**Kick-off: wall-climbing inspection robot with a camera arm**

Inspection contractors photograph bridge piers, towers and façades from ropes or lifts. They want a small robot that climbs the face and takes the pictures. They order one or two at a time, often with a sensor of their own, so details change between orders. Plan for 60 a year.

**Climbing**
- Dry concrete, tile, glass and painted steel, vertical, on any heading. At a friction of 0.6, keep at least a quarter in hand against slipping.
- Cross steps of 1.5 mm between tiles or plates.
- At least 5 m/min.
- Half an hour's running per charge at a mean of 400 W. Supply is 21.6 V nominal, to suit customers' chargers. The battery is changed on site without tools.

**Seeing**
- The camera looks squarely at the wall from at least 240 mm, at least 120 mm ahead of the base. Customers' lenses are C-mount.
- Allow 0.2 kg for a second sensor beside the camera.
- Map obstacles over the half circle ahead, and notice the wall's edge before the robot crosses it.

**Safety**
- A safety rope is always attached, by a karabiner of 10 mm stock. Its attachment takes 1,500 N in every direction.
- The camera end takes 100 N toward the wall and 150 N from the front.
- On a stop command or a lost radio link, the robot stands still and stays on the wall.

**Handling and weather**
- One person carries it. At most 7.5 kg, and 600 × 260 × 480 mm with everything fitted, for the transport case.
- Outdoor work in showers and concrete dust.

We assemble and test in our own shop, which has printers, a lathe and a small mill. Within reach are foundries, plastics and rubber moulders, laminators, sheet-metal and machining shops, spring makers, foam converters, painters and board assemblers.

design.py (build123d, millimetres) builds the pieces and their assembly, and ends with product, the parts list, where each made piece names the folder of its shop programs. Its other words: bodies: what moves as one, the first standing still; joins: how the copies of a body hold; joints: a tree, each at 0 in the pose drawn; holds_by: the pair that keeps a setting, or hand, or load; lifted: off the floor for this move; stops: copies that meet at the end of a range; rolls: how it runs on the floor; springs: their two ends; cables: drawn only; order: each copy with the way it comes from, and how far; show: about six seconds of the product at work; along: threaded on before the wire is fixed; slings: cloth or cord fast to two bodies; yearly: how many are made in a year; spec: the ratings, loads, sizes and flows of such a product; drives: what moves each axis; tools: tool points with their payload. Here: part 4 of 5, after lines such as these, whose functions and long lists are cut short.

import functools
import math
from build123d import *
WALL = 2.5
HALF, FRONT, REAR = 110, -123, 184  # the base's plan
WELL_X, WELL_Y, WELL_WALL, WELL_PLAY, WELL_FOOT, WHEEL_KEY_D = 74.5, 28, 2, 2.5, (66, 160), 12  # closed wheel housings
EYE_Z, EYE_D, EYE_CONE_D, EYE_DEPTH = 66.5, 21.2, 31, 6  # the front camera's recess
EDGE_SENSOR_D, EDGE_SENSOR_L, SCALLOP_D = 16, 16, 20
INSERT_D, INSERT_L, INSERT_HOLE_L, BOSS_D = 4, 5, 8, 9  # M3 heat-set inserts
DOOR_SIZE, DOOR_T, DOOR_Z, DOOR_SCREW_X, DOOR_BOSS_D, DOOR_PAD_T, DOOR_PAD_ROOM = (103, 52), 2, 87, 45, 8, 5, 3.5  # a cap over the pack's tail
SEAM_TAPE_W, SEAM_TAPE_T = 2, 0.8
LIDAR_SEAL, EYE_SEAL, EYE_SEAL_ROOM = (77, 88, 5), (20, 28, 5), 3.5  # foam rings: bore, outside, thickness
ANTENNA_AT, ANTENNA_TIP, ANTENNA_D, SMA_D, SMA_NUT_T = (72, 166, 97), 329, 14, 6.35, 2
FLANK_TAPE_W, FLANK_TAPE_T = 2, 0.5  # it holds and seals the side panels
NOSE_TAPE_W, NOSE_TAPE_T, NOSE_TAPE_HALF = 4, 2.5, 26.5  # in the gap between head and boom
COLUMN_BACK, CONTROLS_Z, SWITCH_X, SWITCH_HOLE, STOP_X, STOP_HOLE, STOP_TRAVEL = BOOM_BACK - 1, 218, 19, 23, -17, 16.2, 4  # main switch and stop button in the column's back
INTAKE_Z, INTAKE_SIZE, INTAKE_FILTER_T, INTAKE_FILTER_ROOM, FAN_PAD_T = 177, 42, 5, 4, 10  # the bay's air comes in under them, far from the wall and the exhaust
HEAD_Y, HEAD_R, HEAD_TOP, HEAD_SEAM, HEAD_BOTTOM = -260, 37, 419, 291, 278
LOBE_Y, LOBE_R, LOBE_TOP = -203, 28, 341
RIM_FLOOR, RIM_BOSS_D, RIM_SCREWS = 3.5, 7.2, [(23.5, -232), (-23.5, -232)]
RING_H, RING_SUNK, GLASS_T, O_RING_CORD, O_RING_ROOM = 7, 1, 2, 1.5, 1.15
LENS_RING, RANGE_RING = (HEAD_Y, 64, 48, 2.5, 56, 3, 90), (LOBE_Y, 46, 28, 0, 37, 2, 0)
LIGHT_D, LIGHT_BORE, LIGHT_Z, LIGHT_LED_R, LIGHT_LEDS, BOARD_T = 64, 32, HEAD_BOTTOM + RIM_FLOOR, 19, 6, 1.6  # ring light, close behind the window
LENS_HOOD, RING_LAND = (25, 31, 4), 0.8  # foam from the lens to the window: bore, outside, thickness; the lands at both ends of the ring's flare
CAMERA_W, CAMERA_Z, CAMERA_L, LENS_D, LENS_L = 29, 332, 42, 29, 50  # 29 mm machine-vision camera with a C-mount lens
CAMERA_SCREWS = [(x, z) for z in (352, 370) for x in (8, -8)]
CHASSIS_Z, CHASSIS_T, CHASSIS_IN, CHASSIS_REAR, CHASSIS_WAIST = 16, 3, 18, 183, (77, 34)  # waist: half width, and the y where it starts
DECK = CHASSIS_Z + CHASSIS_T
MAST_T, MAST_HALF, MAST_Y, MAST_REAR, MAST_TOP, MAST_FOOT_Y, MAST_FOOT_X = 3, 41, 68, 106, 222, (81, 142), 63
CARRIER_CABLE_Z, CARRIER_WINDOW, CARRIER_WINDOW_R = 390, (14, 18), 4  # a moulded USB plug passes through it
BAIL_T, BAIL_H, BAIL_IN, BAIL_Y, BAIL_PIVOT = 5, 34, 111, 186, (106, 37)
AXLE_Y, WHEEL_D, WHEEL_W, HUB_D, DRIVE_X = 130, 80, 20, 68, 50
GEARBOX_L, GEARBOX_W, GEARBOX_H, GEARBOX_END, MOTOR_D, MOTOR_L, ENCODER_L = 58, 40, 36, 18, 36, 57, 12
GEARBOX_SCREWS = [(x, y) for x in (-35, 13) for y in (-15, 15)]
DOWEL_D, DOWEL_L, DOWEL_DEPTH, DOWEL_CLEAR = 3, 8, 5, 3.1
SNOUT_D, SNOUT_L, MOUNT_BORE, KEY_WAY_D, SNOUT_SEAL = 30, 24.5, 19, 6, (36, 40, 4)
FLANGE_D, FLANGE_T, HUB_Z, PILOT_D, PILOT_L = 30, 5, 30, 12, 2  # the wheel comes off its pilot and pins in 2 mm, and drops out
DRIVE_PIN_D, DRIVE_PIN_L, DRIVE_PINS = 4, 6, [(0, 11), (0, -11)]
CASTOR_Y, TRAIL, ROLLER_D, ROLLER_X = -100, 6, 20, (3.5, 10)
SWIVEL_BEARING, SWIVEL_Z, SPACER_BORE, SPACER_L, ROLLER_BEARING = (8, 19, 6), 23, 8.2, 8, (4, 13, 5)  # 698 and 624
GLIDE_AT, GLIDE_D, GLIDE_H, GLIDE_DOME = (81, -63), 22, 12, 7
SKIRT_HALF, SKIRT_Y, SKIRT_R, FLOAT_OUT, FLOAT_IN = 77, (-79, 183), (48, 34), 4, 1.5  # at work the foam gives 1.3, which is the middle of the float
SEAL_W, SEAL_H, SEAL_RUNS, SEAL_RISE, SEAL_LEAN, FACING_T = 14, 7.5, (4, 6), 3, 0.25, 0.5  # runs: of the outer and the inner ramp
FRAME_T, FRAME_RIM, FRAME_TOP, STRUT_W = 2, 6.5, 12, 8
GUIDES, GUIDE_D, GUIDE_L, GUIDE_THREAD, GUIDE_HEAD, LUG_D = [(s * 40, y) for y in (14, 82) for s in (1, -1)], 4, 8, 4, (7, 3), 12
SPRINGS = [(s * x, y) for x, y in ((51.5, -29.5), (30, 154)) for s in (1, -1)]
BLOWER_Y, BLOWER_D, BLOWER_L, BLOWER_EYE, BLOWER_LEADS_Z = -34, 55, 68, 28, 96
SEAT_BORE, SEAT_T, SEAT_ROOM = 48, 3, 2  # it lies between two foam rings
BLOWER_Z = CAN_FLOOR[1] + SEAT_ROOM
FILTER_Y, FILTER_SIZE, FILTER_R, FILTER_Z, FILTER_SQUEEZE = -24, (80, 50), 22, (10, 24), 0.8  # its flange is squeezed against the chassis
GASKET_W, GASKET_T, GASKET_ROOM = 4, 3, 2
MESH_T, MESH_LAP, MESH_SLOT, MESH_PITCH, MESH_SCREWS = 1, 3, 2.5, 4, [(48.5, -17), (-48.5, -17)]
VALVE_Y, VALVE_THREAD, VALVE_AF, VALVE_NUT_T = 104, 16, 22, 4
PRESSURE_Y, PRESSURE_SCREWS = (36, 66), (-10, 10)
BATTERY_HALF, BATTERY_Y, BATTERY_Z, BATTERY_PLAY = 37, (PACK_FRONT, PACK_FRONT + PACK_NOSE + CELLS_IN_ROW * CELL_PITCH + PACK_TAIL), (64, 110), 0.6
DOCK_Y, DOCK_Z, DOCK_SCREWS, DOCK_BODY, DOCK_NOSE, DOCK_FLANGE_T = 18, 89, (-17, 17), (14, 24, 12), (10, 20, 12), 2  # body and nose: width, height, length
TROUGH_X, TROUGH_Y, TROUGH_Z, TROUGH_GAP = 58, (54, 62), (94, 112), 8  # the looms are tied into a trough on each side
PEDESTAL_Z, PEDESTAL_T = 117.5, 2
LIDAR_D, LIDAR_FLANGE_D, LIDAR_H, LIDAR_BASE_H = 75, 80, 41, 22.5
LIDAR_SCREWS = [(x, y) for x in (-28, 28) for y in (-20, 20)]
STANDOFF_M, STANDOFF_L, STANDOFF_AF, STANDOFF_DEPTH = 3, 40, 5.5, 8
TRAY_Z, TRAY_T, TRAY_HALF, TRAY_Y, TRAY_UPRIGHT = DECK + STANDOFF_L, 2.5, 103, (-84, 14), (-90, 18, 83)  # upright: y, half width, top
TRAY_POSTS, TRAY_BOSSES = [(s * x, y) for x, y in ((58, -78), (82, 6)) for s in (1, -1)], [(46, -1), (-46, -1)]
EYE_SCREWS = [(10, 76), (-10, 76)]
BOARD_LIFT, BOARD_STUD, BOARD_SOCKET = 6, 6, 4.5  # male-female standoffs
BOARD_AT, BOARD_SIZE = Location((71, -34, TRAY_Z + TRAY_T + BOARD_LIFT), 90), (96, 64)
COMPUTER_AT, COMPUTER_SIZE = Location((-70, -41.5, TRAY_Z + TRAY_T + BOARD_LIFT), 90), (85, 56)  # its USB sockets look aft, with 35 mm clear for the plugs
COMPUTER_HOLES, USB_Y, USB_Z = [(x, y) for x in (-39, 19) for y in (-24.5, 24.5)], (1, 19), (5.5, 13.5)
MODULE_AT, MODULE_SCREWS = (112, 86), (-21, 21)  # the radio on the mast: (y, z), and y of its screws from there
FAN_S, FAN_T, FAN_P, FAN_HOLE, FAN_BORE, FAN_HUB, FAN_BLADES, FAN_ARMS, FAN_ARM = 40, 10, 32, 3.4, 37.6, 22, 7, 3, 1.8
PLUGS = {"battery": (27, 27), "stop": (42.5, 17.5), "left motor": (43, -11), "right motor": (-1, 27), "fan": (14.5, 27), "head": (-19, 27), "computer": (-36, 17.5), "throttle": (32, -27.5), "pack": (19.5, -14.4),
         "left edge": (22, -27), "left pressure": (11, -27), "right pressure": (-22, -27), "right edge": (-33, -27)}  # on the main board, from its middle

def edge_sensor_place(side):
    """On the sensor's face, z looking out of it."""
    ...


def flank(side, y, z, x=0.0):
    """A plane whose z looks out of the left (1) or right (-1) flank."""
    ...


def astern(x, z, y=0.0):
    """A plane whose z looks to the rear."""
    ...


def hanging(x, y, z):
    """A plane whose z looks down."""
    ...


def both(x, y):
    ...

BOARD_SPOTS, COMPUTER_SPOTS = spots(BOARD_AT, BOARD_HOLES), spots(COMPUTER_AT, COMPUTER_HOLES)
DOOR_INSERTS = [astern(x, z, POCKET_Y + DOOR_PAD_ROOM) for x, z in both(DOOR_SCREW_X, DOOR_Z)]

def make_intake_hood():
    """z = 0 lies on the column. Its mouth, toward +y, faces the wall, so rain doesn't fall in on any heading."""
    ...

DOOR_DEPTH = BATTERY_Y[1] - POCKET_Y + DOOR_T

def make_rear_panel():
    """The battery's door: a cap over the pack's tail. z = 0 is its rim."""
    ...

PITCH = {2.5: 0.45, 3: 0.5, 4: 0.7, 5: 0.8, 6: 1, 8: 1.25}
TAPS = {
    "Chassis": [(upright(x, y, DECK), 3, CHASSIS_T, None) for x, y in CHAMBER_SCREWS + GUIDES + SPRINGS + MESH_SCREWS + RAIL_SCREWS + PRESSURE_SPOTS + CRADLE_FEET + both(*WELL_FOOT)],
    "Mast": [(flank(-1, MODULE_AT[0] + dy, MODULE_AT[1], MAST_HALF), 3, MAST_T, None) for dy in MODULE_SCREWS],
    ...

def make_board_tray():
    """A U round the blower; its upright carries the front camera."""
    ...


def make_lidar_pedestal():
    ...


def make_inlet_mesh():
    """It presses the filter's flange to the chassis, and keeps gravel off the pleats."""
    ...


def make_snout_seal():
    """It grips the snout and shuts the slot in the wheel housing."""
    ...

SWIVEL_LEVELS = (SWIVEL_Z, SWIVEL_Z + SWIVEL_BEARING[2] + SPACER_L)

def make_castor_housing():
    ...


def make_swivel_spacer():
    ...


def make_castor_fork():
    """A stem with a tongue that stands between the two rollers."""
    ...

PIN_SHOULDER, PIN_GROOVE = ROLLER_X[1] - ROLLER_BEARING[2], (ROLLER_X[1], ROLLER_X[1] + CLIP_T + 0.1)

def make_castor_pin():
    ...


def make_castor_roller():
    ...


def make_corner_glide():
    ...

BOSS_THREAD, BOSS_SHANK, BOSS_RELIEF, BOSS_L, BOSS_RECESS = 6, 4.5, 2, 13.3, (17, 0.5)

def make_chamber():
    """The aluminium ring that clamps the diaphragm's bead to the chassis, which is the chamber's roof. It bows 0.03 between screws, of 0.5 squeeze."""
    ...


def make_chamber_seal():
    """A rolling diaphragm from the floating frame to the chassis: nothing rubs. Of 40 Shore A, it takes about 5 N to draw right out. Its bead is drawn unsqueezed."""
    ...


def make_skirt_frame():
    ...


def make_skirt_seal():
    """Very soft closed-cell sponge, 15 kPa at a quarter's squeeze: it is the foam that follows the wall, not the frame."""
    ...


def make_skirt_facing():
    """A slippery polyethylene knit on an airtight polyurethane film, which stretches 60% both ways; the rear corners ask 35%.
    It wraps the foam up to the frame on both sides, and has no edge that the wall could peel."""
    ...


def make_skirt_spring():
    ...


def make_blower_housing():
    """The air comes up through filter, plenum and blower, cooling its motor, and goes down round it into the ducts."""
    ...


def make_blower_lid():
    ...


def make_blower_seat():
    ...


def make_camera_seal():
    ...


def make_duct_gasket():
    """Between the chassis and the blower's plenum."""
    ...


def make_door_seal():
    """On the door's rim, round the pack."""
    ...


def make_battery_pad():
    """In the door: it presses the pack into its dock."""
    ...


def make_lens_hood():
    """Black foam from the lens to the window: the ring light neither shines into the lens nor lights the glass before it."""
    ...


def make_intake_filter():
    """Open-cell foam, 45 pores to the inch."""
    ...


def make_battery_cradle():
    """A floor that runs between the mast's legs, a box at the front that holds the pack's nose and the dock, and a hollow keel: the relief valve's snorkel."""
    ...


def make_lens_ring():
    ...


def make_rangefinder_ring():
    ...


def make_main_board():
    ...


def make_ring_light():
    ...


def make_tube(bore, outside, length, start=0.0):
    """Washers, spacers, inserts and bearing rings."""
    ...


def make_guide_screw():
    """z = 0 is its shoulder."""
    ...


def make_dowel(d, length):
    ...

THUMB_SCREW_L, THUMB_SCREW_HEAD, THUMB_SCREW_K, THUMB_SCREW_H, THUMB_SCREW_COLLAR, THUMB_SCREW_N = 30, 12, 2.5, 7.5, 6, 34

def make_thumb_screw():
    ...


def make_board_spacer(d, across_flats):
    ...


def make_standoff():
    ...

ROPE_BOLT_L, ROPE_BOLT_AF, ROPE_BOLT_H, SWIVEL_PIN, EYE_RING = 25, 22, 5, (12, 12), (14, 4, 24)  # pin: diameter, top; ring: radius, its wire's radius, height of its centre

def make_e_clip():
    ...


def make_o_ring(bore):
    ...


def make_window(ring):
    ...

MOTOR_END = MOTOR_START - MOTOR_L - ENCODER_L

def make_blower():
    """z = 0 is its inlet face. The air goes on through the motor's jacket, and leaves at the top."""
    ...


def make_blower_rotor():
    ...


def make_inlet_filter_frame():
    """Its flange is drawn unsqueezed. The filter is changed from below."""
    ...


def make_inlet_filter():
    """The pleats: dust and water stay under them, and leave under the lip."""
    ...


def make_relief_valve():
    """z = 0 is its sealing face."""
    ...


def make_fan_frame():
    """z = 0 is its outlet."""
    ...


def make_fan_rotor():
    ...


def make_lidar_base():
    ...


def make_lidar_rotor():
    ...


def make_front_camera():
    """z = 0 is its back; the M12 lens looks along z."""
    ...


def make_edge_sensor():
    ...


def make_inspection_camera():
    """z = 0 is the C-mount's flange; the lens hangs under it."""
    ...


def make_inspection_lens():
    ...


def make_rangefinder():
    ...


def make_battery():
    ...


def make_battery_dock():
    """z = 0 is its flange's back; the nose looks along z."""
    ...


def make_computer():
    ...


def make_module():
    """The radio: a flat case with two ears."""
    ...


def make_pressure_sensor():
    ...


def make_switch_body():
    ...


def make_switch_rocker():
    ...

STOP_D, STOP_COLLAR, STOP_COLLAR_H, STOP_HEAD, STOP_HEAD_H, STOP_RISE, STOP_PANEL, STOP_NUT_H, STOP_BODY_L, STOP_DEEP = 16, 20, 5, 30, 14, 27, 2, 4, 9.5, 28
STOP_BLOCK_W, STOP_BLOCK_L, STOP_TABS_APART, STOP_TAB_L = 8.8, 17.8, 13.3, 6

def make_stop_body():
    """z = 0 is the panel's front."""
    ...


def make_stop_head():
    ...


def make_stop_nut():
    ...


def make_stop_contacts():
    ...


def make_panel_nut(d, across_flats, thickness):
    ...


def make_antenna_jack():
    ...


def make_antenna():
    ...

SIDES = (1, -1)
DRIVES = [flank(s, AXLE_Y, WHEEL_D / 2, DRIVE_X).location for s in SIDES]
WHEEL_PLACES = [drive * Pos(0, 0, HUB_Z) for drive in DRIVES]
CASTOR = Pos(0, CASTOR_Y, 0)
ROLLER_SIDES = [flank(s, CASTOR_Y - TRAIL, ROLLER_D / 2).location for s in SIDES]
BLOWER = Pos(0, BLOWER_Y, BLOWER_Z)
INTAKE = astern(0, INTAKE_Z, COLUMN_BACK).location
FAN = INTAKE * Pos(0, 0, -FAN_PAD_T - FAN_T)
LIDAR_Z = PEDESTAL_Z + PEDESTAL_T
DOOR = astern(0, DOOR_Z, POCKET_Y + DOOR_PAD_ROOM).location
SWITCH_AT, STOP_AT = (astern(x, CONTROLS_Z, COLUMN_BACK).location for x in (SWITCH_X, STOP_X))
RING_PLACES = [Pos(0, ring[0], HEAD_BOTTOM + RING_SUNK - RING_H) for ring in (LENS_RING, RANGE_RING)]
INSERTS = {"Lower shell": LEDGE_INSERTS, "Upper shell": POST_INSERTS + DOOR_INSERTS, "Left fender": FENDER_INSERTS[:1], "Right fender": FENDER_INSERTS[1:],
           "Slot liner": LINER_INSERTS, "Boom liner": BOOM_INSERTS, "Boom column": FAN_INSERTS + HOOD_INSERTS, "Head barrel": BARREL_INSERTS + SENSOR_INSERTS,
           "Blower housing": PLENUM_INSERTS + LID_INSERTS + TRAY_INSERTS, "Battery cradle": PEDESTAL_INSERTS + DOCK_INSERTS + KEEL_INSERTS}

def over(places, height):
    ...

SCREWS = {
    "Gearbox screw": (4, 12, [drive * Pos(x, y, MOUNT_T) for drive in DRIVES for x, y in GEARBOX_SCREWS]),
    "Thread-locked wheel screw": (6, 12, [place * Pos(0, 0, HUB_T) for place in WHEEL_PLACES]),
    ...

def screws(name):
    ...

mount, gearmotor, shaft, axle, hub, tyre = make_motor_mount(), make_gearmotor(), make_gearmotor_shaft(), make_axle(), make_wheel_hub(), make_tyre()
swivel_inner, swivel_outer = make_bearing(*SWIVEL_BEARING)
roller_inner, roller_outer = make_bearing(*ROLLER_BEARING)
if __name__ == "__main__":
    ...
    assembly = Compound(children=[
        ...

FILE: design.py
        *[drive * Pos(0, 0, WELL_X - WELL_WALL - DRIVE_X - SNOUT_SEAL[2]) * make_snout_seal() for drive in DRIVES],  # Snout seal
        *[place * Pos(x, y, PILOT_L - DRIVE_PIN_L) * make_dowel(DRIVE_PIN_D, DRIVE_PIN_L) for place in WHEEL_PLACES for x, y in DRIVE_PINS],  # Drive pin
        *[place * hub for place in WHEEL_PLACES],  # Wheel hub
        *[place * tyre for place in WHEEL_PLACES],  # Tyre
        CASTOR * Pos(0, 0, DECK) * make_castor_housing(),  # Castor housing-1
        CASTOR * make_castor_fork(),  # Castor fork-1
        *[CASTOR * Pos(0, 0, z) * swivel_inner for z in SWIVEL_LEVELS],  # Swivel bearing inner ring
        *[CASTOR * Pos(0, 0, z) * swivel_outer for z in SWIVEL_LEVELS],  # Swivel bearing outer ring
        CASTOR * Pos(0, 0, SWIVEL_Z + SWIVEL_BEARING[2]) * make_swivel_spacer(),  # Swivel spacer-1
        CASTOR * Pos(0, 0, SWIVEL_LEVELS[1] + SWIVEL_BEARING[2]) * make_tube(4.3, 12, 1),  # Swivel washer-1
        ROLLER_SIDES[0] * make_castor_pin(),  # Castor pin-1
        *[side * Pos(0, 0, ROLLER_X[0]) * make_castor_roller() for side in ROLLER_SIDES],  # Castor roller
        *[side * Pos(0, 0, PIN_SHOULDER) * roller_inner for side in ROLLER_SIDES],  # Roller bearing inner ring
        *[side * Pos(0, 0, PIN_SHOULDER) * roller_outer for side in ROLLER_SIDES],  # Roller bearing outer ring
        *[side * Pos(0, 0, PIN_GROOVE[0] + 0.05) * make_e_clip() for side in ROLLER_SIDES],  # Roller clip
        *[Pos(x, y, CHASSIS_Z - GLIDE_H) * make_corner_glide() for x, y in both(*GLIDE_AT)],  # Corner glide
        Location() * make_chamber(),  # Chamber-1
        Location() * make_chamber_seal(),  # Chamber seal-1
        Location() * make_skirt_frame(),  # Skirt frame-1
        Location() * make_skirt_seal(),  # Skirt seal-1
        Location() * make_skirt_facing(),  # Skirt facing-1
        *[Pos(x, y, SEAL_H) * make_skirt_spring() for x, y in SPRINGS],  # Skirt spring
        *[hanging(x, y, CHASSIS_Z).location * make_guide_screw() for x, y in GUIDES],  # Guide screw
        Pos(0, 0, FILTER_Z[0] - MESH_T) * make_inlet_mesh(),  # Inlet mesh-1
        *[hanging(x, y, CHASSIS_Z).location * make_board_spacer(3, 5.5) for x, y in MESH_SCREWS],  # Mesh spacer
        Location() * make_inlet_filter(),  # Inlet filter-1
        Location() * make_inlet_filter_frame(),  # Inlet filter frame-1
        Pos(0, 0, DECK + GASKET_ROOM - GASKET_T) * make_duct_gasket(),  # Duct gasket-1
        Location() * make_blower_housing(),  # Blower housing-1
        Location() * make_blower_lid(),  # Blower lid-1
        *[BLOWER * Pos(0, 0, z + (SEAT_ROOM - SEAT_T) / 2) * make_blower_seat() for z in (-SEAT_ROOM, BLOWER_L)],  # Blower seat
        BLOWER * make_blower(),  # Blower-1
        BLOWER * make_blower_rotor(),  # Blower rotor-1
        Pos(0, VALVE_Y, DECK) * make_relief_valve(),  # Relief valve-1
        Pos(0, VALVE_Y, CHASSIS_Z - VALVE_NUT_T) * make_panel_nut(VALVE_THREAD, VALVE_AF, VALVE_NUT_T),  # Relief valve nut-1
        *[Pos(0, y, DECK) * make_pressure_sensor() for y in PRESSURE_Y],  # Pressure sensor
        FAN * make_fan_frame(),  # Bay fan frame-1
        FAN * make_fan_rotor(),  # Bay fan rotor-1
        INTAKE * make_intake_hood(),  # Intake hood-1
        INTAKE * Pos(0, 0, (INTAKE_FILTER_ROOM - INTAKE_FILTER_T) / 2) * make_intake_filter(),  # Intake filter-1
        flank(-1, *MODULE_AT, MAST_HALF).location * make_module(),  # Radio-1
        Location() * make_battery_cradle(),  # Battery cradle-1
        astern(0, DOCK_Z, DOCK_Y).location * make_battery_dock(),  # Battery dock-1
        Location() * make_battery(),  # Battery-1
        DOOR * Pos(0, 0, -(DOOR_PAD_ROOM + DOOR_PAD_T) / 2) * make_door_seal(),  # Door seal-1
        DOOR * Pos(0, 0, DOOR_DEPTH - DOOR_T - (DOOR_PAD_ROOM + DOOR_PAD_T) / 2) * make_battery_pad(),  # Battery pad-1
        Pos(0, 0, PEDESTAL_Z) * make_lidar_pedestal(),  # Lidar pedestal-1
        Pos(0, 0, LIDAR_Z) * make_lidar_base(),  # Lidar base-1
        Pos(0, 0, LIDAR_Z) * make_lidar_rotor(),  # Lidar rotor-1
        *[Pos(x, y, DECK) * make_standoff() for x, y in TRAY_POSTS],  # Tray standoff
        Location() * make_board_tray(),  # Board tray-1
        *[Pos(x, y, TRAY_Z + TRAY_T) * make_board_spacer(3, 5.5) for x, y in BOARD_SPOTS],  # Board spacer
        *[Pos(x, y, TRAY_Z + TRAY_T) * make_board_spacer(2.5, 5) for x, y in COMPUTER_SPOTS],  # Computer spacer
        BOARD_AT * make_main_board(),  # Main board-1
        COMPUTER_AT * make_computer(),  # Computer-1
        astern(0, EYE_Z, FRONT + EYE_DEPTH + 1 + (EYE_SEAL_ROOM - EYE_SEAL[2]) / 2).location * make_camera_seal(),  # Camera seal-1
        Pos(0, TRAY_UPRIGHT[0], EYE_Z) * Rot(90, 0, 0) * make_front_camera(),  # Front camera-1
        *[edge_sensor_place(s).location * make_edge_sensor() for s in SIDES],  # Edge sensor
        DOOR * make_rear_panel(),  # Rear panel-1
        *[place * make_thumb_screw() for place in over(DOOR_INSERTS, DOOR_DEPTH)],  # Thumb screw
        SWITCH_AT * make_switch_body(),  # Main switch body-1
        SWITCH_AT * make_switch_rocker(),  # Main switch rocker-1
        STOP_AT * make_stop_body(),  # Stop button body-1
        STOP_AT * make_stop_head(),  # Stop button head-1
        STOP_AT * Pos(0, 0, STOP_PANEL - WALL) * make_stop_nut(),  # Stop button nut-1
        STOP_AT * make_stop_contacts(),  # Stop button contacts-1
        Pos(ANTENNA_AT) * make_antenna_jack(),  # Antenna jack-1
        Pos(ANTENNA_AT) * make_panel_nut(SMA_D, 8, SMA_NUT_T),  # Antenna jack nut-1
        Pos(ANTENNA_AT) * Pos(0, 0, SMA_NUT_T) * make_antenna(),  # Antenna-1
        Pos(0, HEAD_Y, CAMERA_Z) * make_inspection_camera(),  # Inspection camera-1
        Pos(0, HEAD_Y, CAMERA_Z) * make_inspection_lens(),  # Inspection lens-1
        Pos(0, HEAD_Y, LIGHT_Z + BOARD_T) * Rot(0, 180, 0) * make_ring_light(),  # Ring light-1
        Pos(0, HEAD_Y, (HEAD_BOTTOM + RING_SUNK + CAMERA_Z - LENS_L - LENS_HOOD[2]) / 2) * make_lens_hood(),  # Lens hood-1
        Pos(0, LOBE_Y, HEAD_BOTTOM + RIM_FLOOR) * make_rangefinder(),  # Rangefinder-1
        RING_PLACES[0] * make_lens_ring(),  # Lens ring-1
        RING_PLACES[1] * make_rangefinder_ring(),  # Rangefinder ring-1
        RING_PLACES[0] * Pos(0, 0, RING_H) * make_window(LENS_RING),  # Lens window-1
        RING_PLACES[1] * Pos(0, 0, RING_H) * make_window(RANGE_RING),  # Rangefinder window-1
        RING_PLACES[0] * Pos(0, 0, RING_H - GLASS_T - O_RING_ROOM / 2) * make_o_ring(44),  # Lens O-ring-1
        RING_PLACES[1] * Pos(0, 0, RING_H - GLASS_T - O_RING_ROOM / 2) * make_o_ring(24),  # Rangefinder O-ring-1
        *[place * make_tube(3, INSERT_D, INSERT_L, -INSERT_L) for places in INSERTS.values() for place in over(places, 0)],  # Insert
        *screws("Gearbox screw"),  # Gearbox screw
        *screws("Thread-locked wheel screw"),  # Thread-locked wheel screw
        *screws("Thread-locked mount screw"),  # Thread-locked mount screw
        *screws("Thread-locked mast screw"),  # Thread-locked mast screw
        *screws("Anchor screw"),  # Anchor screw
        *screws("Rail screw"),  # Rail screw
        *screws("Glide screw"),  # Glide screw
        *screws("Spar screw"),  # Spar screw
        *screws("Swivel screw"),  # Swivel screw
        *screws("Castor screw"),  # Castor screw
        *screws("Chamber screw"),  # Chamber screw
        *screws("Spring seat screw"),  # Spring seat screw
        *screws("Mesh screw"),  # Mesh screw
        *screws("Plenum screw"),  # Plenum screw
        *screws("Blower lid screw"),  # Blower lid screw
        *screws("Pressure sensor screw"),  # Pressure sensor screw
        *screws("Module screw"),  # Module screw
        *screws("Fan screw"),  # Fan screw
        *screws("Hood screw"),  # Hood screw
        *screws("Standoff screw"),  # Standoff screw
        *screws("Tray screw"),  # Tray screw
        *screws("Front camera screw"),  # Front camera screw
        *screws("Board screw"),  # Board screw
        *screws("Computer screw"),  # Computer screw
        *screws("Cradle screw"),  # Cradle screw
        *screws("Keel screw"),  # Keel screw
        *screws("Dock screw"),  # Dock screw
        *screws("Pedestal screw"),  # Pedestal screw
        *screws("Lidar screw"),  # Lidar screw
        *screws("Ledge screw"),  # Ledge screw
        *screws("Wheel housing screw"),  # Wheel housing screw
        *screws("Fender screw"),  # Fender screw
        *screws("Post screw"),  # Post screw
        *screws("Liner screw"),  # Liner screw
        *screws("Pocket screw"),  # Pocket screw
        *screws("Boom screw"),  # Boom screw
        *screws("Carrier screw"),  # Carrier screw
        *screws("Camera screw"),  # Camera screw
        *screws("Barrel screw"),  # Barrel screw
        *screws("Rim screw"),  # Rim screw
        *screws("Sensor mount screw"),  # Sensor mount screw
        *screws("Lens ring screw"),  # Lens ring screw
        *screws("Rangefinder screw"),  # Rangefinder screw
    ])


def copies(name, count, first=1):
    return [f"{name}-{k}" for k in range(first, first + count)]


def all_screws(name):
    return copies(name, len(SCREWS[name][2]))


def inserts_of(piece):
    before = list(INSERTS)[: list(INSERTS).index(piece)]
    return copies("Insert", len(INSERTS[piece]), 1 + sum(len(INSERTS[p]) for p in before))


def put(names, way=None, travel=30):
    step = {"put": [names] if isinstance(names, str) else names}
    return step | ({"from": [round(v, 4) for v in way], "travel": travel} if way else {})


def each_along(names, ways, travel):
    """One step for all copies that come the same way."""
    steps = {}
    for name, way in zip(names, ways):
        steps.setdefault(tuple(round(v, 4) + 0.0 for v in way), []).append(name)
    return [put(group, way, travel) for way, group in steps.items()]


def screw_in(name, first=0, last=None):
    _, length, places = SCREWS[name]
    return each_along(all_screws(name)[first:last], [Plane(place).z_dir for place in places[first:last]], length + 4)


def with_inserts(piece):
    return [put(f"{piece}-1"), *each_along(inserts_of(piece), [place.z_dir for place in INSERTS[piece]], INSERT_L + 2)]


def group(name, steps, way, travel):
    return [{"group": name, "steps": steps}, put(f"@{name}", way, travel)]


ABOVE, BELOW, AHEAD, BEHIND, LEFT, RIGHT = (0, 0, 1), (0, 0, -1), (0, -1, 0), (0, 1, 0), (1, 0, 0), (-1, 0, 0)


def bearing(name, k):
    return [f"{name} bearing inner ring-{k}", f"{name} bearing outer ring-{k}"]


def drive_steps(k, out, inward):
    return [
        put(f"Motor mount-{k}"), put([f"Mount dowel-{k}", f"Mount dowel-{k + 2}"], BELOW, 8), put(f"Mast dowel-{k}", ABOVE, 8), put(f"Snout seal-{k}", out, 10),
        put(bearing("Wheel", k), out, 10), put(bearing("Axle", k), inward, 12),
        *group(f"axle {k}", [put(f"Axle-{k}"), put(copies("Drive pin", 2, 2 * k - 1), out, 8)], out, 30), put(f"Circlip-{k}", inward, 8),
        put([f"Gearmotor-{k}", f"Gearmotor shaft-{k}"], inward, 20), *screw_in("Gearbox screw", 4 * k - 4, 4 * k), put(f"Set screw-{k}", BEHIND, 20),
    ]

def wheel_steps(k, side, out):
    """A wheel goes up into its housing and onto its pilot; the fender closes the side."""
    return [
        {"group": f"wheel {k}", "steps": [put(f"Wheel hub-{k}"), put(f"Tyre-{k}") | {"in_place": "poured"}]},  # the tyre is moulded on its hub
        {"put": [f"@wheel {k}"], "path": [[out[0] * (PILOT_L + 1), 0, 0], [0, 0, -WHEEL_D - 5]]}, put(f"Thread-locked wheel screw-{k}", out, 40),
        *group(f"{side} fender", [*with_inserts(f"{side.capitalize()} fender"), put(f"Bail insert-{k}", out, 8)], BELOW, 50),
    ]


def roller_steps(k, out):
    return [*group(f"roller {k}", [put(f"Castor roller-{k}"), put(bearing("Roller", k), out, 8)], out, 12), put(f"Roller clip-{k}", AHEAD, 8)]


def ring_steps(name, screw):
    return [*group(f"{name} aperture", [put(f"{name} ring-1"), put(f"{name} O-ring-1", ABOVE, 8), put(f"{name} window-1", ABOVE, 8)], BELOW, 8), *screw]


ORDER = [
    put("Chassis-1"), put(copies("Chassis rail", 2), ABOVE, 40), *screw_in("Rail screw"),
    *group("left drive", drive_steps(1, LEFT, RIGHT), ABOVE, 90), *group("right drive", drive_steps(2, RIGHT, LEFT), ABOVE, 90), *screw_in("Thread-locked mount screw"),
    *group("castor", [
        put("Castor housing-1"), put(bearing("Swivel", 1), BELOW, 20), put("Swivel spacer-1", ABOVE, 20), put(bearing("Swivel", 2), ABOVE, 10),
        *group("fork", [put("Castor fork-1"), put("Castor pin-1", LEFT, 20), *roller_steps(1, LEFT), *roller_steps(2, RIGHT)], BELOW, 30),
        put("Swivel washer-1", ABOVE, 6), *screw_in("Swivel screw")], ABOVE, 30), *screw_in("Castor screw"),
    put(copies("Corner glide", 2), BELOW), *screw_in("Glide screw"),
    put(copies("Pressure sensor", 2), ABOVE, 60), *screw_in("Pressure sensor screw"), put("Relief valve-1", ABOVE, 60), put("Relief valve nut-1", BELOW, 10),
    *group("blower", [*with_inserts("Blower housing"), put("Duct gasket-1", BELOW, 8), put("Blower seat-1", ABOVE, 80), put(["Blower-1", "Blower rotor-1"], ABOVE, 80),
                      *group("lid", [put("Blower lid-1"), put("Blower seat-2", BELOW, 10)], ABOVE, 15), *screw_in("Blower lid screw")], ABOVE, 60), *screw_in("Plenum screw"),
    *group("cradle", [*with_inserts("Battery cradle"), put("Battery dock-1", BEHIND, 70), *screw_in("Dock screw")], ABOVE, 100), *screw_in("Cradle screw"), *screw_in("Keel screw"),
    put("Rope anchor-1", BEHIND, 30), *screw_in("Anchor screw"),
    *group("mast", [put("Mast-1"), put(copies("Mast clinch nut", 4), RIGHT, 6), put(copies("Mast clinch nut", 4, 5), LEFT, 6), put("Radio-1", RIGHT, 30), *screw_in("Module screw")], ABOVE, 70),
    *screw_in("Thread-locked mast screw"), put(copies("Tray standoff", 4), ABOVE), *screw_in("Standoff screw"),
    *group("lower shell", [*with_inserts("Lower shell"), *each_along(copies("Edge sensor", 2), [edge_sensor_place(s).z_dir for s in SIDES], 25),
                           put("Seam tape-1", ABOVE, 50)], ABOVE, 230),
    *screw_in("Ledge screw"), *screw_in("Wheel housing screw"),
    {"group": "tray", "steps": [put("Board tray-1"), put("Front camera-1", AHEAD, 10), *screw_in("Front camera screw"), put("Camera seal-1", AHEAD, 15)]},
    {"put": ["@tray"], "path": [[0, 3, 0], [0, 0, 70]]}, *screw_in("Tray screw"),
    put(copies("Board spacer", 4) + copies("Computer spacer", 4), ABOVE), put(["Main board-1", "Computer-1"], ABOVE), *screw_in("Board screw"), *screw_in("Computer screw"),
    *group("lidar", [put("Lidar pedestal-1"), put(["Lidar base-1", "Lidar rotor-1"], ABOVE, 10), *screw_in("Lidar screw")], ABOVE, 110), *screw_in("Pedestal screw"),
    *group("upper shell", [*with_inserts("Upper shell"), *group("slot liner", [*with_inserts("Slot liner"), put("Lidar seal-1", BELOW, 15)], AHEAD, 160), *screw_in("Liner screw"),
                           put("Antenna jack-1", BELOW, 25), put("Antenna jack nut-1", ABOVE, 20), put("Antenna-1", ABOVE, 20)], ABOVE, 200),
    put(all_screws("Post screw"), BELOW, 80), *screw_in("Pocket screw"), put("Foot tape-1", ABOVE, 100),
    *group("boom", [*with_inserts("Boom liner"), put("Boom underside-1", (0, -0.9, -0.4), 60), put("Boom back-1", (0, 0.75, 0.66), 30),
                    *group("column", [*with_inserts("Boom column"), put(["Bay fan frame-1", "Bay fan rotor-1"], AHEAD, 20), *screw_in("Fan screw"),
                                      put(["Main switch body-1", "Main switch rocker-1"], BEHIND, 30), put(["Stop button body-1", "Stop button head-1"], BEHIND, 15),
                                      put("Stop button nut-1", AHEAD, 10), put("Stop button contacts-1", AHEAD, 10)], (0, 1, 0.1), 60)], ABOVE, 90),
    put("Left spar-1", LEFT, 40), put("Right spar-1", RIGHT, 40), *screw_in("Spar screw"), *screw_in("Boom screw"),
    *group("head", [
        *with_inserts("Head barrel"), *screw_in("Sensor mount screw"), put("Nose tape-1", BEHIND, 70), *group("carrier", [put("Head carrier-1"), put("Carrier grommet-1", BEHIND, 10)], BEHIND, 30), *screw_in("Barrel screw"),
        *group("camera", [put("Inspection camera-1"), put("Inspection lens-1", BELOW, 10), put("Lens hood-1", BELOW, 10)], BELOW, 100), *screw_in("Camera screw"),
        *group("rim", [put("Head rim-1"), put("Rim tape-1", ABOVE, 10), put("Ring light-1", ABOVE), *ring_steps("Lens", screw_in("Lens ring screw")),
                       put("Rangefinder-1", ABOVE), *ring_steps("Rangefinder", screw_in("Rangefinder screw"))], BELOW, 40), *screw_in("Rim screw")], AHEAD, 60), *screw_in("Carrier screw"),
    *[step for k, side, out, inward in ((1, "left", LEFT, RIGHT), (2, "right", RIGHT, LEFT)) for step in group(f"{side} flank", [put(f"Boom flank-{k}"), put(f"Flank tape-{k}", inward, 30)], out, 30)],
    # what wears or runs down goes in last, from outside: skirt, filter, wheels and battery
    *screw_in("Spring seat screw"),
    *group("skirt", [put("Skirt frame-1"), put("Skirt seal-1", BELOW, 10), put("Skirt facing-1", BELOW, 10), put(copies("Skirt spring", 4), ABOVE, 10),
                     *group("diaphragm", [put("Chamber-1"), put("Chamber seal-1", ABOVE, 10)], ABOVE, 10)], BELOW, 30), *screw_in("Chamber screw"), put(copies("Guide screw", 4), BELOW, 20),
    put(copies("Mesh spacer", 2), BELOW, 20), put(["Inlet filter-1", "Inlet filter frame-1"], BELOW, 30), put("Inlet mesh-1", BELOW, 20), *screw_in("Mesh screw"),
    *group("hood", [put("Intake hood-1"), put("Intake filter-1", AHEAD, 10)], BEHIND, 30), *screw_in("Hood screw"),
    *wheel_steps(1, "left", LEFT), *wheel_steps(2, "right", RIGHT), *screw_in("Fender screw"),
    put("Rope eye sleeve-1", BEHIND, 15), put("Bail-1", BEHIND, 110), put("Bail boss-1", LEFT, 20), put("Bail boss-2", RIGHT, 20), put(["Rope eye bolt-1", "Rope eye-1"], BEHIND, 30),
    put("Battery-1", BEHIND, 170), *group("door", [put("Rear panel-1"), put("Battery pad-1", AHEAD, 30), put("Door seal-1", AHEAD, 8)], BEHIND, 35), put(copies("Thumb screw", 2), BEHIND, 35),
]


def thread(start, end, d, pitch=None, male=False):
    return {"male": male, "d": d, "pitch": pitch or PITCH[d], "from": [round(v, 3) for v in start], "to": [round(v, 3) for v in end]}


def made(name, material, finish, **more):
    threads = [thread(place.origin, place.offset(-length).origin, d) for place, d, length, _ in TAPS.get(name, [])]
    return {name: {"folder": name.lower().replace(" ", "_"), "material": material, "finish": finish} | ({"threads": threads} if threads else {}) | more}


def unit(bought, material, finish, grams, **more):
    return {"bought": bought, "material": material, "finish": finish, "grams": grams} | more


def cable(d, corners, finish="black rubber"):
    """A cable through these corners, each rounded to a little over three diameters."""
    points = [Vector(p) for p in corners]
    ways = [(b - a).normalized() for a, b in zip(points, points[1:])]
    through = [(points[0], ways[0])]
    for corner, before, after in zip(points[1:], ways, ways[1:]):
        reach = 3.2 * d * math.tan(math.radians(before.get_angle(after)) / 2)
        through += [(corner - before * reach, before), (corner + after * reach, after)]
    through.append((points[-1], ways[-1]))
    return {"d": d, "finish": finish, "through": [["base", [round(v, 1) for v in p], [round(v, 3) for v in way]] for p, way in through]}


def plug(name, height, beside=0.0):
    """The last two corners of a cable that comes down into a plug of the main board."""
    x, y, z = (BOARD_AT * Pos(PLUGS[name][0] + beside, PLUGS[name][1], BOARD_T)).position
    return [(x, y, height), (x, y, z)]


def usb(stack, level, length):
    """The same, into one of the computer's USB sockets."""
    return [(COMPUTER_AT * Pos(COMPUTER_SIZE[0] / 2 + out, USB_Y[stack], USB_Z[level])).position for out in (length, 0)]


def under_the_web(s, x, y, z, height):
    """Down the mast at (x, y), out sideways at z, and forward through the trough at this height."""
    return [(s * x, y, z), (s * TROUGH_X, y, height), (s * TROUGH_X, TROUGH_Y[0] - 8, height)]


def past_the_pack(x, y, z, height):
    """The same for a wire that lies low in the left trough: it clears the battery's corner first."""
    start, *trough = under_the_web(1, x, y, z, height)
    return [start, (BATTERY_HALF + 5, y, BATTERY_Z[1] + 3), *trough]


def down_the_boom(s):
    """From the head carrier along one beam, between liner and spar, and down the mast."""
    return [(s * 14.5, -208, CARRIER_CABLE_Z + 6), (s * 18.8, -182, 388), (s * 35.3, 30, 263), (s * 37, 72, 238), (s * 30, 76, 205), *under_the_web(s, 22, 76, 119, 108)]


def dock(s, dz):
    """A terminal on the dock's left or right side."""
    return (s * DOCK_BODY[0] / 2, DOCK_Y - DOCK_BODY[2] + 4, DOCK_Z + dz)


def blower_lead(dy, dz):
    x, (_, y, z) = -50 - 2 * dy, dock(-1, dz)
    return [(-BLOWER_D / 2, BLOWER_Y - dy, BLOWER_LEADS_Z), (x, BLOWER_Y - dy, BLOWER_LEADS_Z), (x, y, z), dock(-1, dz)]


def battery_lead(beside, dz):
    return [dock(1, dz), (26, *dock(1, dz)[1:]), *plug("battery", 100, beside)]


def fan_lead(beside):
    """Off the fan's lower edge, down behind the mast's web, and through the left trough beside the other wires."""
    x, y, web, height = 12 + 0.8 * beside, COLUMN_BACK - FAN_PAD_T - FAN_T + 1, MAST_Y + MAST_T + 0.9, 108.5 - 0.8 * beside
    return [(x, y, INTAKE_Z - FAN_S / 2), (x, y, 150), (x, web, 134), (x, web, 121), (x + 6, MAST_Y + beside, 116), (BATTERY_HALF + 5, MAST_Y + beside, 116),
            (TROUGH_X - 2.8, MAST_Y + beside, height), (TROUGH_X - 2.8, 30, height), *plug("fan", height, 1.25 * beside)]


def edge_lead(s):
    place = edge_sensor_place(s)
    return [place.offset(-EDGE_SENSOR_L).origin, place.offset(-EDGE_SENSOR_L - 13).origin, (s * 76, -90, 56), (s * 76, -90, 84)]


def motor_lead(s, y, z, x):
    """Forward from the encoder, across behind the blower at (y, z), and up behind the tray at x."""
    start = (s * (DRIVE_X - GEARBOX_H / 2), AXLE_Y + MOTOR_END, z)
    return [start, (start[0], y, z), (x - 14, y, z), (x, 20, z + 12), (x, 20, 96)]


def pressure_lead(y, z, x):
    return [(0, y, DECK + 8), (0, y, z), (0, 17, z), (x, 17, z), (x, 17, 88)]


WHITE, ORANGE = "white paint", "#d8601f paint"
GEARMOTOR = "worm gear motor 24 V 32 rpm, 200:1, 3 N m, 1.5 A, 58 x 40, shaft 8 mm, self-locking, with magnetic encoder and suppression capacitors"
BLOWER_UNIT = ("brushless vacuum motor with its fan, 21.6 V 700 W, 55 x 68, 28 kPa shut, 36 L/s open, 100000 rpm, balanced and cooled by its own air, "
               "with its driver: regulated from 18 to 25.2 V, limited to 40 A, PWM input with its own pull-up, full power without pulses")
FAN_UNIT, STOP_UNIT = "axial fan 40 x 40 x 10 with brushless motor, 5 V 1.2 W, 16 m3/h, 70 Pa", "emergency stop button 16 mm, 30 mm head, twist release, 1 NC"
LIDAR = "2D lidar scanner 5 V 2.5 W, 75 mm, 10 rev/s, with its motor and encoder"
SWITCH = "round rocker switch, sealed to IP65, hole 23, on-off, 16 A 250 V"
FILTER_UNIT = "pleated panel filter 80 x 50 x 14, 0.03 m2 of water-repellent PTFE membrane, dust class M, washable, in a rubber frame"
ROPE_EYE_UNIT = "swivel lifting eye M8 x 25, 300 kg in every direction, stainless"
SEAM_TAPE = f"self-adhesive EPDM foam tape {SEAM_TAPE_W} x {SEAM_TAPE_T}"

product = {
    "name": "Wall-climbing inspection robot with camera boom",
    "yearly": 60,
    "pieces": {
        **made("Lower shell", "PA12", WHITE), **made("Left fender", "PA12", WHITE), **made("Right fender", "PA12", WHITE), **made("Upper shell", "PA12", WHITE), **made("Slot liner", "PA12", ORANGE),
        **made("Boom column", "PA12", WHITE), **made("Boom underside", "PA12", WHITE), **made("Boom back", "PA12", WHITE), **made("Boom flank", "ABS", WHITE), **made("Boom liner", "PA12", ORANGE),
        **made("Head barrel", "PA12", WHITE), **made("Head rim", "PA12", WHITE), **made("Rear panel", "PA12", WHITE), **made("Intake hood", "PA12", WHITE),
        **made("Chamber", "aluminium 5052-H32", "black anodised"), **made("Skirt frame", "PA12", "black plastic"), **made("Battery cradle", "PA12", "black plastic"),
        **made("Blower housing", "PA12", "black plastic"), **made("Blower lid", "PA12", "black plastic"),
        **made("Chassis", "aluminium 5052-H32", "black anodised"), **made("Mast", "aluminium 5052-H32", "aluminium"), **made("Left spar", "aluminium 5052-H32", "aluminium"),
        **made("Right spar", "aluminium 5052-H32", "aluminium"), **made("Head carrier", "aluminium 5052-H32", "black anodised"), **made("Board tray", "aluminium 5052-H32", "aluminium"),
        **made("Lidar pedestal", "aluminium 5052-H32", "aluminium"), **made("Rope anchor", "aluminium 6061-T6", "aluminium"),
        **made("Bail", "aluminium 5052-H32", WHITE), **made("Inlet mesh", "stainless steel 304", "stainless steel"),
        **made("Bail boss", "stainless steel 303", WHITE, threads=[thread((0, 0, -BOSS_SHANK - BOSS_RELIEF), (0, 0, -BOSS_L), BOSS_THREAD, male=True)]),
        **made("Motor mount", "aluminium 6061-T6", "aluminium"), **made("Axle", "stainless steel 303", "stainless steel"), **made("Swivel spacer", "stainless steel 303", "stainless steel"),
        **made("Wheel hub", "aluminium 6061-T6", "black anodised"), **made("Tyre", "rubber EPDM", "black rubber"),
        **made("Castor housing", "aluminium 6061-T6", "black anodised"), **made("Castor fork", "stainless steel 303", "stainless steel"), **made("Castor pin", "stainless steel 303", "stainless steel"),
        **made("Castor roller", "acetal (POM)", "#3a3230 plastic"), **made("Corner glide", "acetal (POM)", "dark grey plastic"),
        **made("Lens ring", "aluminium 6061-T6", "black anodised"), **made("Rangefinder ring", "aluminium 6061-T6", "black anodised"),
        **made("Chamber seal", "silicone", "black rubber"), **made("Skirt seal", "foam", "dark grey foam"), **made("Intake filter", "foam", "dark grey foam"),
        **made("Battery pad", "foam", "black foam"), **made("Duct gasket", "foam", "black foam"), **made("Blower seat", "foam", "black foam"), **made("Snout seal", "foam", "black foam"),
        **made("Lidar seal", "foam", "black foam"), **made("Camera seal", "foam", "black foam"), **made("Door seal", "foam", "black foam"), **made("Lens hood", "foam", "black foam"),
        **made("Chassis rail", "aluminium 6061-T6", "aluminium"),
        **made("Skirt facing", "fabric", "light grey fabric"),
        **made("Skirt spring", "stainless steel 304", "stainless steel"), **made("Main board", "FR4", "green"), **made("Ring light", "FR4", "black"),
        "Gearmotor": unit(GEARMOTOR, "zinc alloy", "zinc alloy", 480, threads=[thread((x, y, 0), (x, y, -6), 4) for x, y in GEARBOX_SCREWS]),
        "Gearmotor shaft": unit(GEARMOTOR, "steel", "steel", 20),
        "Blower": unit(BLOWER_UNIT, "PA6-GF30", "dark grey plastic", 165), "Blower rotor": unit(BLOWER_UNIT, "aluminium and steel", "aluminium", 25),
        "Inlet filter": unit(FILTER_UNIT, "PET", "white plastic", 8), "Inlet filter frame": unit(FILTER_UNIT, "rubber", "grey rubber", 13),
        "Relief valve": unit("vacuum relief valve M16 x 1.5, opens at 20 kPa, 12 L/s, with face seal and dust screen", "acetal (POM)", "black plastic", 14, threads=[thread((0, 0, 0), (0, 0, -8), VALVE_THREAD, 1.5, True)]),
        "Relief valve nut": unit("panel nut M16 x 1.5", "PA6", "black plastic", 1, threads=[thread((0, 0, 0), (0, 0, VALVE_NUT_T), VALVE_THREAD, 1.5)]),
        "Bay fan frame": unit(FAN_UNIT, "PBT-GF30", "black plastic", 9), "Bay fan rotor": unit(FAN_UNIT, "PBT-GF30", "dark grey plastic", 6),
        "Lidar base": unit(LIDAR, "PC", "black plastic", 120, threads=[thread((x, y, 0), (x, y, 5), 3) for x, y in LIDAR_SCREWS]),
        "Lidar rotor": unit(LIDAR, "PC", "black plastic", 70),
        "Battery": unit("slide-in lithium-ion battery pack 6S2P 21700, 154 x 74 x 46, high-rate cells, 21.6 V 10 Ah 216 Wh, 60 A, with protection board, 60 A fuse, thermistor, "
                        "SMBus gauge, and electronic main switch with a keep-on input", "ABS", "#27509b plastic", 990),
        "Battery dock": unit("floating blind-mate battery connector, 2 x 60 A and 6 signal pins", "PBT-GF30", "black plastic", 16),
        "Radio": unit("radio module 2.4 GHz, USB, 5 V 2 W, with a lead to an outside antenna", "aluminium", "aluminium", 25),
        "Computer": unit("single-board computer 85 x 56, 5 V 8 W, with heat sink", "FR4", "green", 70),
        "Pressure sensor": unit("differential pressure sensor 25 kPa, 3.3 V, with sealed port", "PBT-GF30", "black plastic", 4),
        "Front camera": unit("USB camera 5 V 1 W, 30 x 30, with M12 lens", "aluminium", "black anodised", 30, threads=[thread((x, z - EYE_Z, 0), (x, z - EYE_Z, 5), 3) for x, z in EYE_SCREWS]),
        "Edge sensor": unit("infrared distance sensor, 16 mm barrel, 10 to 300 mm, 3.3 V, pulse output", "aluminium", "#303236 paint", 6),
        "Inspection camera": unit("machine-vision camera 12 MP, global shutter, USB 3, 5 V 3 W, 29 x 29, C-mount", "aluminium", "black anodised", 80,
                                  threads=[thread((0, 0, 0), (0, 0, 4), 25.4, 0.794), *[thread((x, CAMERA_W / 2, z - CAMERA_Z), (x, CAMERA_W / 2 - 4.5, z - CAMERA_Z), 3) for x, z in CAMERA_SCREWS]]),
        "Inspection lens": unit("C-mount lens 16 mm f/2.8, locking focus", "aluminium and glass", "black anodised", 75, threads=[thread((0, 0, 0), (0, 0, 3.5), 25.4, 0.794, True)]),
        "Rangefinder": unit("laser rangefinder module 5 V 0.5 W, serial", "PC", "black plastic", 20),
        "Lens window": unit("coated glass window 48 x 2", "glass", "clear", 9), "Rangefinder window": unit("coated glass window 28 x 2", "glass", "clear", 3),
        "Antenna": unit("hinged whip antenna 2.4 GHz, SMA, 230 long", "TPU", "white plastic", 28, threads=[thread((0, 0, 0), (0, 0, 7), SMA_D, 0.706)]),
        "Antenna jack": unit("SMA bulkhead jack, 1/4-36", "brass", "gold", 4, threads=[thread((0, 0, -WALL), (0, 0, 8), SMA_D, 0.706, True)]),
        "Antenna jack nut": unit("SMA panel nut 1/4-36, 8 across flats", "brass", "gold", 0.4, threads=[thread((0, 0, 0), (0, 0, SMA_NUT_T), SMA_D, 0.706)]),
        "Main switch body": unit(SWITCH, "PA6", "black plastic", 6), "Main switch rocker": unit(SWITCH, "PC", "black plastic", 2.5),
        "Stop button body": unit(STOP_UNIT, "PA6", "black plastic", 5, threads=[thread((0, 0, -STOP_BODY_L), (0, 0, -0.5), STOP_D, 1, True)]), "Stop button head": unit(STOP_UNIT, "PA6", "red plastic", 6),
        "Stop button nut": unit(STOP_UNIT, "PA6", "grey plastic", 1.5, threads=[thread((0, 0, -STOP_PANEL - STOP_NUT_H), (0, 0, -STOP_PANEL), STOP_D, 1)]), "Stop button contacts": unit(STOP_UNIT, "PA6", "grey plastic", 5),
        "Rope eye": unit(ROPE_EYE_UNIT, "stainless steel 316", "stainless steel", 52),
        "Rope eye bolt": unit(ROPE_EYE_UNIT, "stainless steel 316", "stainless steel", 33, threads=[thread((0, 0, 0), (0, 0, -ROPE_BOLT_L), 8, male=True)]),
        "Rope eye sleeve": unit("spacer sleeve for M8, 20 x 8, stainless", "stainless steel 304", "stainless steel", 16.4),
        "Thumb screw": unit("knurled thumb screw M3 x 30, with collar, head 12 x 7.5", "stainless steel 303", "stainless steel", 4.8, threads=[thread((0, 0, 0), (0, 0, -THUMB_SCREW_L), 3, male=True)]),
        "Carrier grommet": unit("grommet strip for the edge of a 3 mm panel, 57 long", "rubber", "black rubber", 0.4, flexible=True),
        **{f"{name} tape": unit(SEAM_TAPE, "foam", "grey foam", grams, flexible=True) for name, grams in (("Seam", 0.3), ("Foot", 0.1), ("Rim", 0.1))},
        "Nose tape": unit(f"self-adhesive EPDM foam tape {NOSE_TAPE_W} x {NOSE_TAPE_T}", "foam", "dark grey foam", 0.4, flexible=True),
        "Flank tape": unit(f"double-sided acrylic foam tape {FLANK_TAPE_W} x {FLANK_TAPE_T}", "foam", "grey foam", 0.7, flexible=True),
        "Tray standoff": unit("hexagon standoff M3 x 40, female-female, 5.5 across flats, brass", "brass", "brass", 8.16,
                              threads=[thread((0, 0, 0), (0, 0, STANDOFF_DEPTH), STANDOFF_M), thread((0, 0, STANDOFF_L), (0, 0, STANDOFF_L - STANDOFF_DEPTH), STANDOFF_M)]),
        **{name: unit(f"male-female hexagon standoff M{d} x 6 + 6, {flats} across flats, brass", "brass", "brass", grams,
                      threads=[thread((0, 0, 0), (0, 0, -BOARD_STUD), d, male=True), thread((0, 0, BOARD_LIFT), (0, 0, BOARD_LIFT - BOARD_SOCKET), d)])
           for name, d, flats, grams in (("Board spacer", 3, 5.5, 1.4), ("Mesh spacer", 3, 5.5, 1.4), ("Computer spacer", 2.5, 5, 1.1))},
        "Guide screw": unit("shoulder screw 4 x 8, M3, stainless", "stainless steel 304", "stainless steel", 1.9, threads=[thread((0, 0, 0), (0, 0, -GUIDE_THREAD), 3, male=True)]),
        "Circlip": unit("shaft circlip DIN 471 12 x 1, groove 11.5 x 1.1", "spring steel", "blackened spring steel", 0.5, flexible=True),
        "Swivel washer": unit("large washer M4, 12 x 1, stainless", "stainless steel 304", "stainless steel", 0.8),
        **{f"{name} bearing {ring} ring": {"bought": f"BEARING {size}-2RS"} for name, size in (("Wheel", 6802), ("Axle", 6801), ("Swivel", 698), ("Roller", 624)) for ring in ("inner", "outer")},
        **{f"{name} dowel": {"bought": f"ISO2338 {DOWEL_D}x{DOWEL_L}"} for name in ("Mount", "Mast")}, "Drive pin": {"bought": f"ISO2338 {DRIVE_PIN_D}x{DRIVE_PIN_L}"},
        "Mast clinch nut": {"bought": "CLINCH M4"}, "Set screw": {"bought": "ISO4026 M5x5"}, "Roller clip": {"bought": "DIN6799 3.2"},
        "Insert": {"bought": "INSERT M3x5"}, "Bail insert": {"bought": "INSERT M6x5"},
        "Lens O-ring": {"bought": "ORING 44x1.5"}, "Rangefinder O-ring": {"bought": "ORING 24x1.5"},
        **{name: {"bought": f"ISO7380 M{d}x{length}", "finish": "stainless steel"} for name, (d, length, _) in SCREWS.items()},
    },
    "bodies": {
        "base": ["Chassis-1"],
        **{f"{side} wheel": [f"{n}-{k}" for n in ("Gearmotor shaft", "Axle", "Set screw", "Circlip", "Wheel bearing inner ring", "Axle bearing inner ring", "Wheel hub", "Tyre", "Thread-locked wheel screw")]
           + copies("Drive pin", 2, 2 * k - 1) for k, side in ((1, "left"), (2, "right"))},
        "castor": ["Castor fork-1", "Castor pin-1", "Swivel spacer-1", "Swivel washer-1", "Swivel screw-1", *copies("Swivel bearing inner ring", 2), *copies("Roller bearing inner ring", 2), *copies("Roller clip", 2)],
        **{f"{side} roller": [f"Castor roller-{k}", f"Roller bearing outer ring-{k}"] for k, side in ((1, "left"), (2, "right"))},
        "impeller": ["Blower rotor-1"],
        "fan rotor": ["Bay fan rotor-1"],
        "lidar rotor": ["Lidar rotor-1"],
        "skirt": ["Skirt frame-1", "Skirt seal-1", "Skirt facing-1"],
        "rope eye": ["Rope eye-1"],
        "stop head": ["Stop button head-1"],
        "rocker": ["Main switch rocker-1"],
    },
    "joins": [
        *[[insert, f"{piece}-1", "press"] for piece in INSERTS for insert in inserts_of(piece)],  # knurled, and melted in with a hot tip
        ["Bail insert-1", "Left fender-1", "press"], ["Bail insert-2", "Right fender-1", "press"],
        *[[f"{name}-{copy}", f"Motor mount-{k}", "press"] for k in (1, 2) for name, copy in (("Wheel bearing outer ring", k), ("Axle bearing outer ring", k), ("Snout seal", k), ("Mast dowel", k), ("Mount dowel", k), ("Mount dowel", k + 2))],
        *[[f"Drive pin-{k}", f"Axle-{(k + 1) // 2}", "press"] for k in (1, 2, 3, 4)],
        *[join for k in (1, 2) for join in ([f"Tyre-{k}", f"Wheel hub-{k}", "overmould"], [f"Swivel bearing outer ring-{k}", "Castor housing-1", "press"],
                                            [f"Roller bearing outer ring-{k}", f"Castor roller-{k}", "press"], [f"Roller clip-{k}", "Castor pin-1", "snap"],
                                            [f"Circlip-{k}", f"Axle-{k}", "snap"], [f"Edge sensor-{k}", "Lower shell-1", "glue"])],
        ["Castor pin-1", "Castor fork-1", "press"], *[[nut, "Mast-1", "press"] for nut in copies("Mast clinch nut", 8)], ["Main switch body-1", "Boom column-1", "snap"], ["Carrier grommet-1", "Head carrier-1", "snap"],
        *[[f"Boom {piece}-1", "Boom liner-1", "glue"] for piece in ("column", "underside", "back")],
        *[["Boom column-1", f"Boom {piece}-1", "glue"] for piece in ("underside", "back")],
        *[[f"Flank tape-{k}", piece, "glue"] for k in (1, 2) for piece in (f"Boom flank-{k}", "Boom column-1", "Boom underside-1", "Boom back-1")],
        ["Foot tape-1", "Upper shell-1", "glue"], ["Nose tape-1", "Head barrel-1", "glue"], ["Rim tape-1", "Head rim-1", "glue"], ["Lens hood-1", "Inspection lens-1", "glue"], ["Door seal-1", "Rear panel-1", "glue"],
        ["Inlet filter-1", "Inlet filter frame-1", "glue"],  # the pleats come potted in their frame
        ["Battery cradle-1", "Chassis-1", "glue"],  # a bead of silicone under the snorkel's walls
        ["Skirt seal-1", "Skirt frame-1", "glue"], ["Skirt facing-1", "Skirt seal-1", "glue"], ["Battery pad-1", "Rear panel-1", "glue"], ["Duct gasket-1", "Blower housing-1", "glue"],
        ["Seam tape-1", "Lower shell-1", "glue"], ["Lidar seal-1", "Slot liner-1", "glue"], ["Camera seal-1", "Front camera-1", "glue"], ["Blower seat-1", "Blower housing-1", "glue"], ["Blower seat-2", "Blower lid-1", "glue"],
        ["Blower-1", "Blower seat-1", "glue"],  # this ring is self-adhesive on both faces
    ],
    "joints": [
        *[{"name": f"{side} wheel", "type": "hinge", "on": "base", "moves": f"{side} wheel", "at": [s * (DRIVE_X + HUB_Z), AXLE_Y, WHEEL_D / 2], "axis": [1, 0, 0]} for s, side in ((1, "left"), (-1, "right"))],
        {"name": "castor", "type": "hinge", "on": "base", "moves": "castor", "at": [0, CASTOR_Y, SWIVEL_Z], "axis": [0, 0, 1]},
        *[{"name": f"{side} roller", "type": "hinge", "on": "castor", "moves": f"{side} roller", "at": [s * sum(ROLLER_X) / 2, CASTOR_Y - TRAIL, ROLLER_D / 2], "axis": [1, 0, 0]} for s, side in ((1, "left"), (-1, "right"))],
        {"name": "impeller", "type": "hinge", "on": "base", "moves": "impeller", "at": [0, BLOWER_Y, BLOWER_Z + BLOWER_L / 2], "axis": [0, 0, -1]},
        {"name": "bay fan", "type": "hinge", "on": "base", "moves": "fan rotor", "at": [0, COLUMN_BACK - FAN_PAD_T - FAN_T, INTAKE_Z], "axis": [0, 1, 0]},
        {"name": "lidar", "type": "hinge", "on": "base", "moves": "lidar rotor", "at": [0, 0, LIDAR_Z + LIDAR_BASE_H], "axis": [0, 0, 1]},
        {"name": "skirt", "type": "slide", "on": "base", "moves": "skirt", "at": [0, sum(SKIRT_Y) / 2, FRAME_TOP], "axis": [0, 0, 1], "range": [-FLOAT_OUT, FLOAT_IN], "lifted": True},
        {"name": "rope eye", "type": "hinge", "on": "base", "moves": "rope eye", "at": [0, BAIL_Y + BAIL_T + ROPE_BOLT_H, BAIL_PIVOT[1]], "axis": [0, 1, 0]},
        {"name": "main switch", "type": "hinge", "on": "base", "moves": "rocker", "at": [SWITCH_X, COLUMN_BACK, CONTROLS_Z], "axis": [-1, 0, 0], "range": [0, 20], "holds_by": ["Main switch body-1", "Main switch rocker-1"]},
        {"name": "stop button", "type": "slide", "on": "base", "moves": "stop head", "at": [STOP_X, COLUMN_BACK + STOP_RISE, CONTROLS_Z], "axis": [0, -1, 0], "range": [0, STOP_TRAVEL], "holds_by": ["Stop button body-1", "Stop button head-1"]},
    ],
    "stops": [{"joint": "skirt", "at": -FLOAT_OUT, "between": ["Skirt frame-1", "Guide screw-1"]}, {"joint": "skirt", "at": FLOAT_IN, "between": ["Skirt frame-1", "Chassis-1"]}],
    "springs": [{"copy": name, "from": ["skirt", [x, y, SEAL_H]], "to": ["base", [x, y, CHASSIS_Z]]} for name, (x, y) in zip(copies("Skirt spring", 4), SPRINGS)],
    "slings": [["Chamber seal-1", "base", "skirt"]],  # glued on the frame's rim and clamped under the chassis
    "drives": [  # the wheels' speed is that at 24 V; at the pack's 21.6 V it is a tenth less
        *[{"joint": f"{side} wheel", "by": [f"Gearmotor-{k}", f"Gearmotor shaft-{k}"], "rated": 3, "peak": 6, "speed": 192} for k, side in ((1, "left"), (2, "right"))],
        {"joint": "impeller", "by": ["Blower-1", "Blower rotor-1"], "rated": 0.055, "peak": 0.06, "speed": 600000},
        {"joint": "bay fan", "by": ["Bay fan frame-1", "Bay fan rotor-1"], "rated": 0.0006, "peak": 0.0012, "speed": 48000},
        {"joint": "lidar", "by": ["Lidar base-1", "Lidar rotor-1"], "rated": 0.01, "peak": 0.02, "speed": 3600},
    ],
    "tools": [{"on": "Lens ring-1", "at": [0, HEAD_Y, HEAD_BOTTOM + RING_SUNK - RING_H], "payload_kg": 0.2}],  # an allowance for a second sensor
    "rolls": {"along": [0, -1, 0], "wheels": [["left wheel", "Tyre-1"], ["right wheel", "Tyre-2"], ["left roller", "Castor roller-1"], ["right roller", "Castor roller-2"]]},
    # Battery, 21.6 V (18 to 25.2), 60 A with its own fuse; the robot takes 18.5 A in the mean and 48 A at most, which empty it in 32 and 12 minutes. It is charged out of the robot.
    # The rocker carries no load: it enables the pack's electronic switch, and the controller holds that on while there is vacuum. It reads charge, current and temperature from the pack's gauge,
    # and calls the robot off the wall at a fifth of the charge, or at 55 C.
    #   Blower rail, 40 A at most: 4 mm2 from the dock straight to the blower's own driver. The main board only sets its speed, by an open drain; without pulses the blower runs at full power and the relief valve holds 20 kPa.
    #   Wheel rail, 6 A at most, 10 A fuse: through a relay to two DRV8871 bridges, each limited to 3 A; each gearmotor's six cores carry motor and encoder. The worms are the brakes.
    #     A wheel takes 1 A aslant on a wall; one that its encoder shows stalled is switched off after a second.
    #   Logic rail, 1.6 A at most, with a 3 A fuse of its own: the 5 V converter.
    # 5 V, 5 A: computer; through a resettable fuse: ring light, rangefinder, bay fan, and the relay's coil by way of the stop button; by USB from the computer: lidar, both cameras, radio.
    # 3.3 V, 0.1 A: microcontroller, inertial sensor, encoders, pressure and edge sensors.
    # The stop button, a stop command or a lost link drops the relay, and the wheels stand until a new start command; the blower runs on, so that the robot stays on the wall.
    # No sensor looks aft: by its encoders the robot backs over at most four fifths of the way it has last come straight ahead, less 60 mm. The way is counted from nothing after each turn
    # and each switching on, but not after a stop. Once switched on, the robot turns only after it has come 60 mm ahead.
    # The leads of head and column part at in-line plugs in the column, and the looms are tied to spars, mast and troughs; these plugs and ties aren't drawn
    "cables": [
        *[cable(3.6, blower_lead(dy, dz), finish) for dy, dz, finish in ((-1.9, 8, "red rubber"), (1.9, 3.5, "black rubber"))],
        *[cable(2.6, battery_lead(beside, dz), finish) for beside, dz, finish in ((-2.5, 8, "red rubber"), (2.5, 3.5, "black rubber"))],
        *[cable(1.6, [(SWITCH_X, COLUMN_BACK - 25, CONTROLS_Z + dz), (SWITCH_X, y, CONTROLS_Z + dz), (4, y, 170), *past_the_pack(4, y, 121, height), (TROUGH_X, 10, DOCK_Z + low), dock(1, low)], "red rubber")
          for dz, y, height, low in ((3.5, 76, 100, -4), (-3.5, 78.5, 98, -7))],
        *[cable(1.6, [(STOP_X + STOP_BLOCK_W / 2, COLUMN_BACK - STOP_DEEP - STOP_TAB_L, CONTROLS_Z + s * STOP_TABS_APART / 2), (STOP_X + STOP_BLOCK_W / 2 + 2 * s, 73.5, CONTROLS_Z + s * STOP_TABS_APART / 2), (x, 73.5, 170),
                      *past_the_pack(x, 73.5, z, height), *plug("stop", 100, 2 * s)], "yellow rubber") for s, x, z, height in ((1, 6.4, 122, 104.5), (-1, -2.4, 119, 102.5))],
        cable(2.5, [dock(1, -0.3), (38, *dock(1, -0.3)[1:]), (56, -10, 90), *plug("pack", 90)]),
        cable(2, [(BLOWER_D / 2, BLOWER_Y, BLOWER_LEADS_Z), (62, BLOWER_Y, BLOWER_LEADS_Z), *plug("throttle", 90)]),
        cable(3.5, [*motor_lead(1, 10, 40, 62), *plug("left motor", 96)]),
        cable(3.5, [*motor_lead(-1, 10, 46, 54), (54, -16, 104), *plug("right motor", 96)]),
        cable(2, [*edge_lead(1), (80, -60, 90), *plug("left edge", 88)]), cable(2, [*edge_lead(-1), (-40, -82, 92), (50, -82, 92), *plug("right edge", 86)]),
        cable(2, [*pressure_lead(PRESSURE_Y[0], 35, 92), *plug("left pressure", 91)]), cable(2, [*pressure_lead(PRESSURE_Y[1], 52, 88), (88, -30, 94), *plug("right pressure", 88)]),
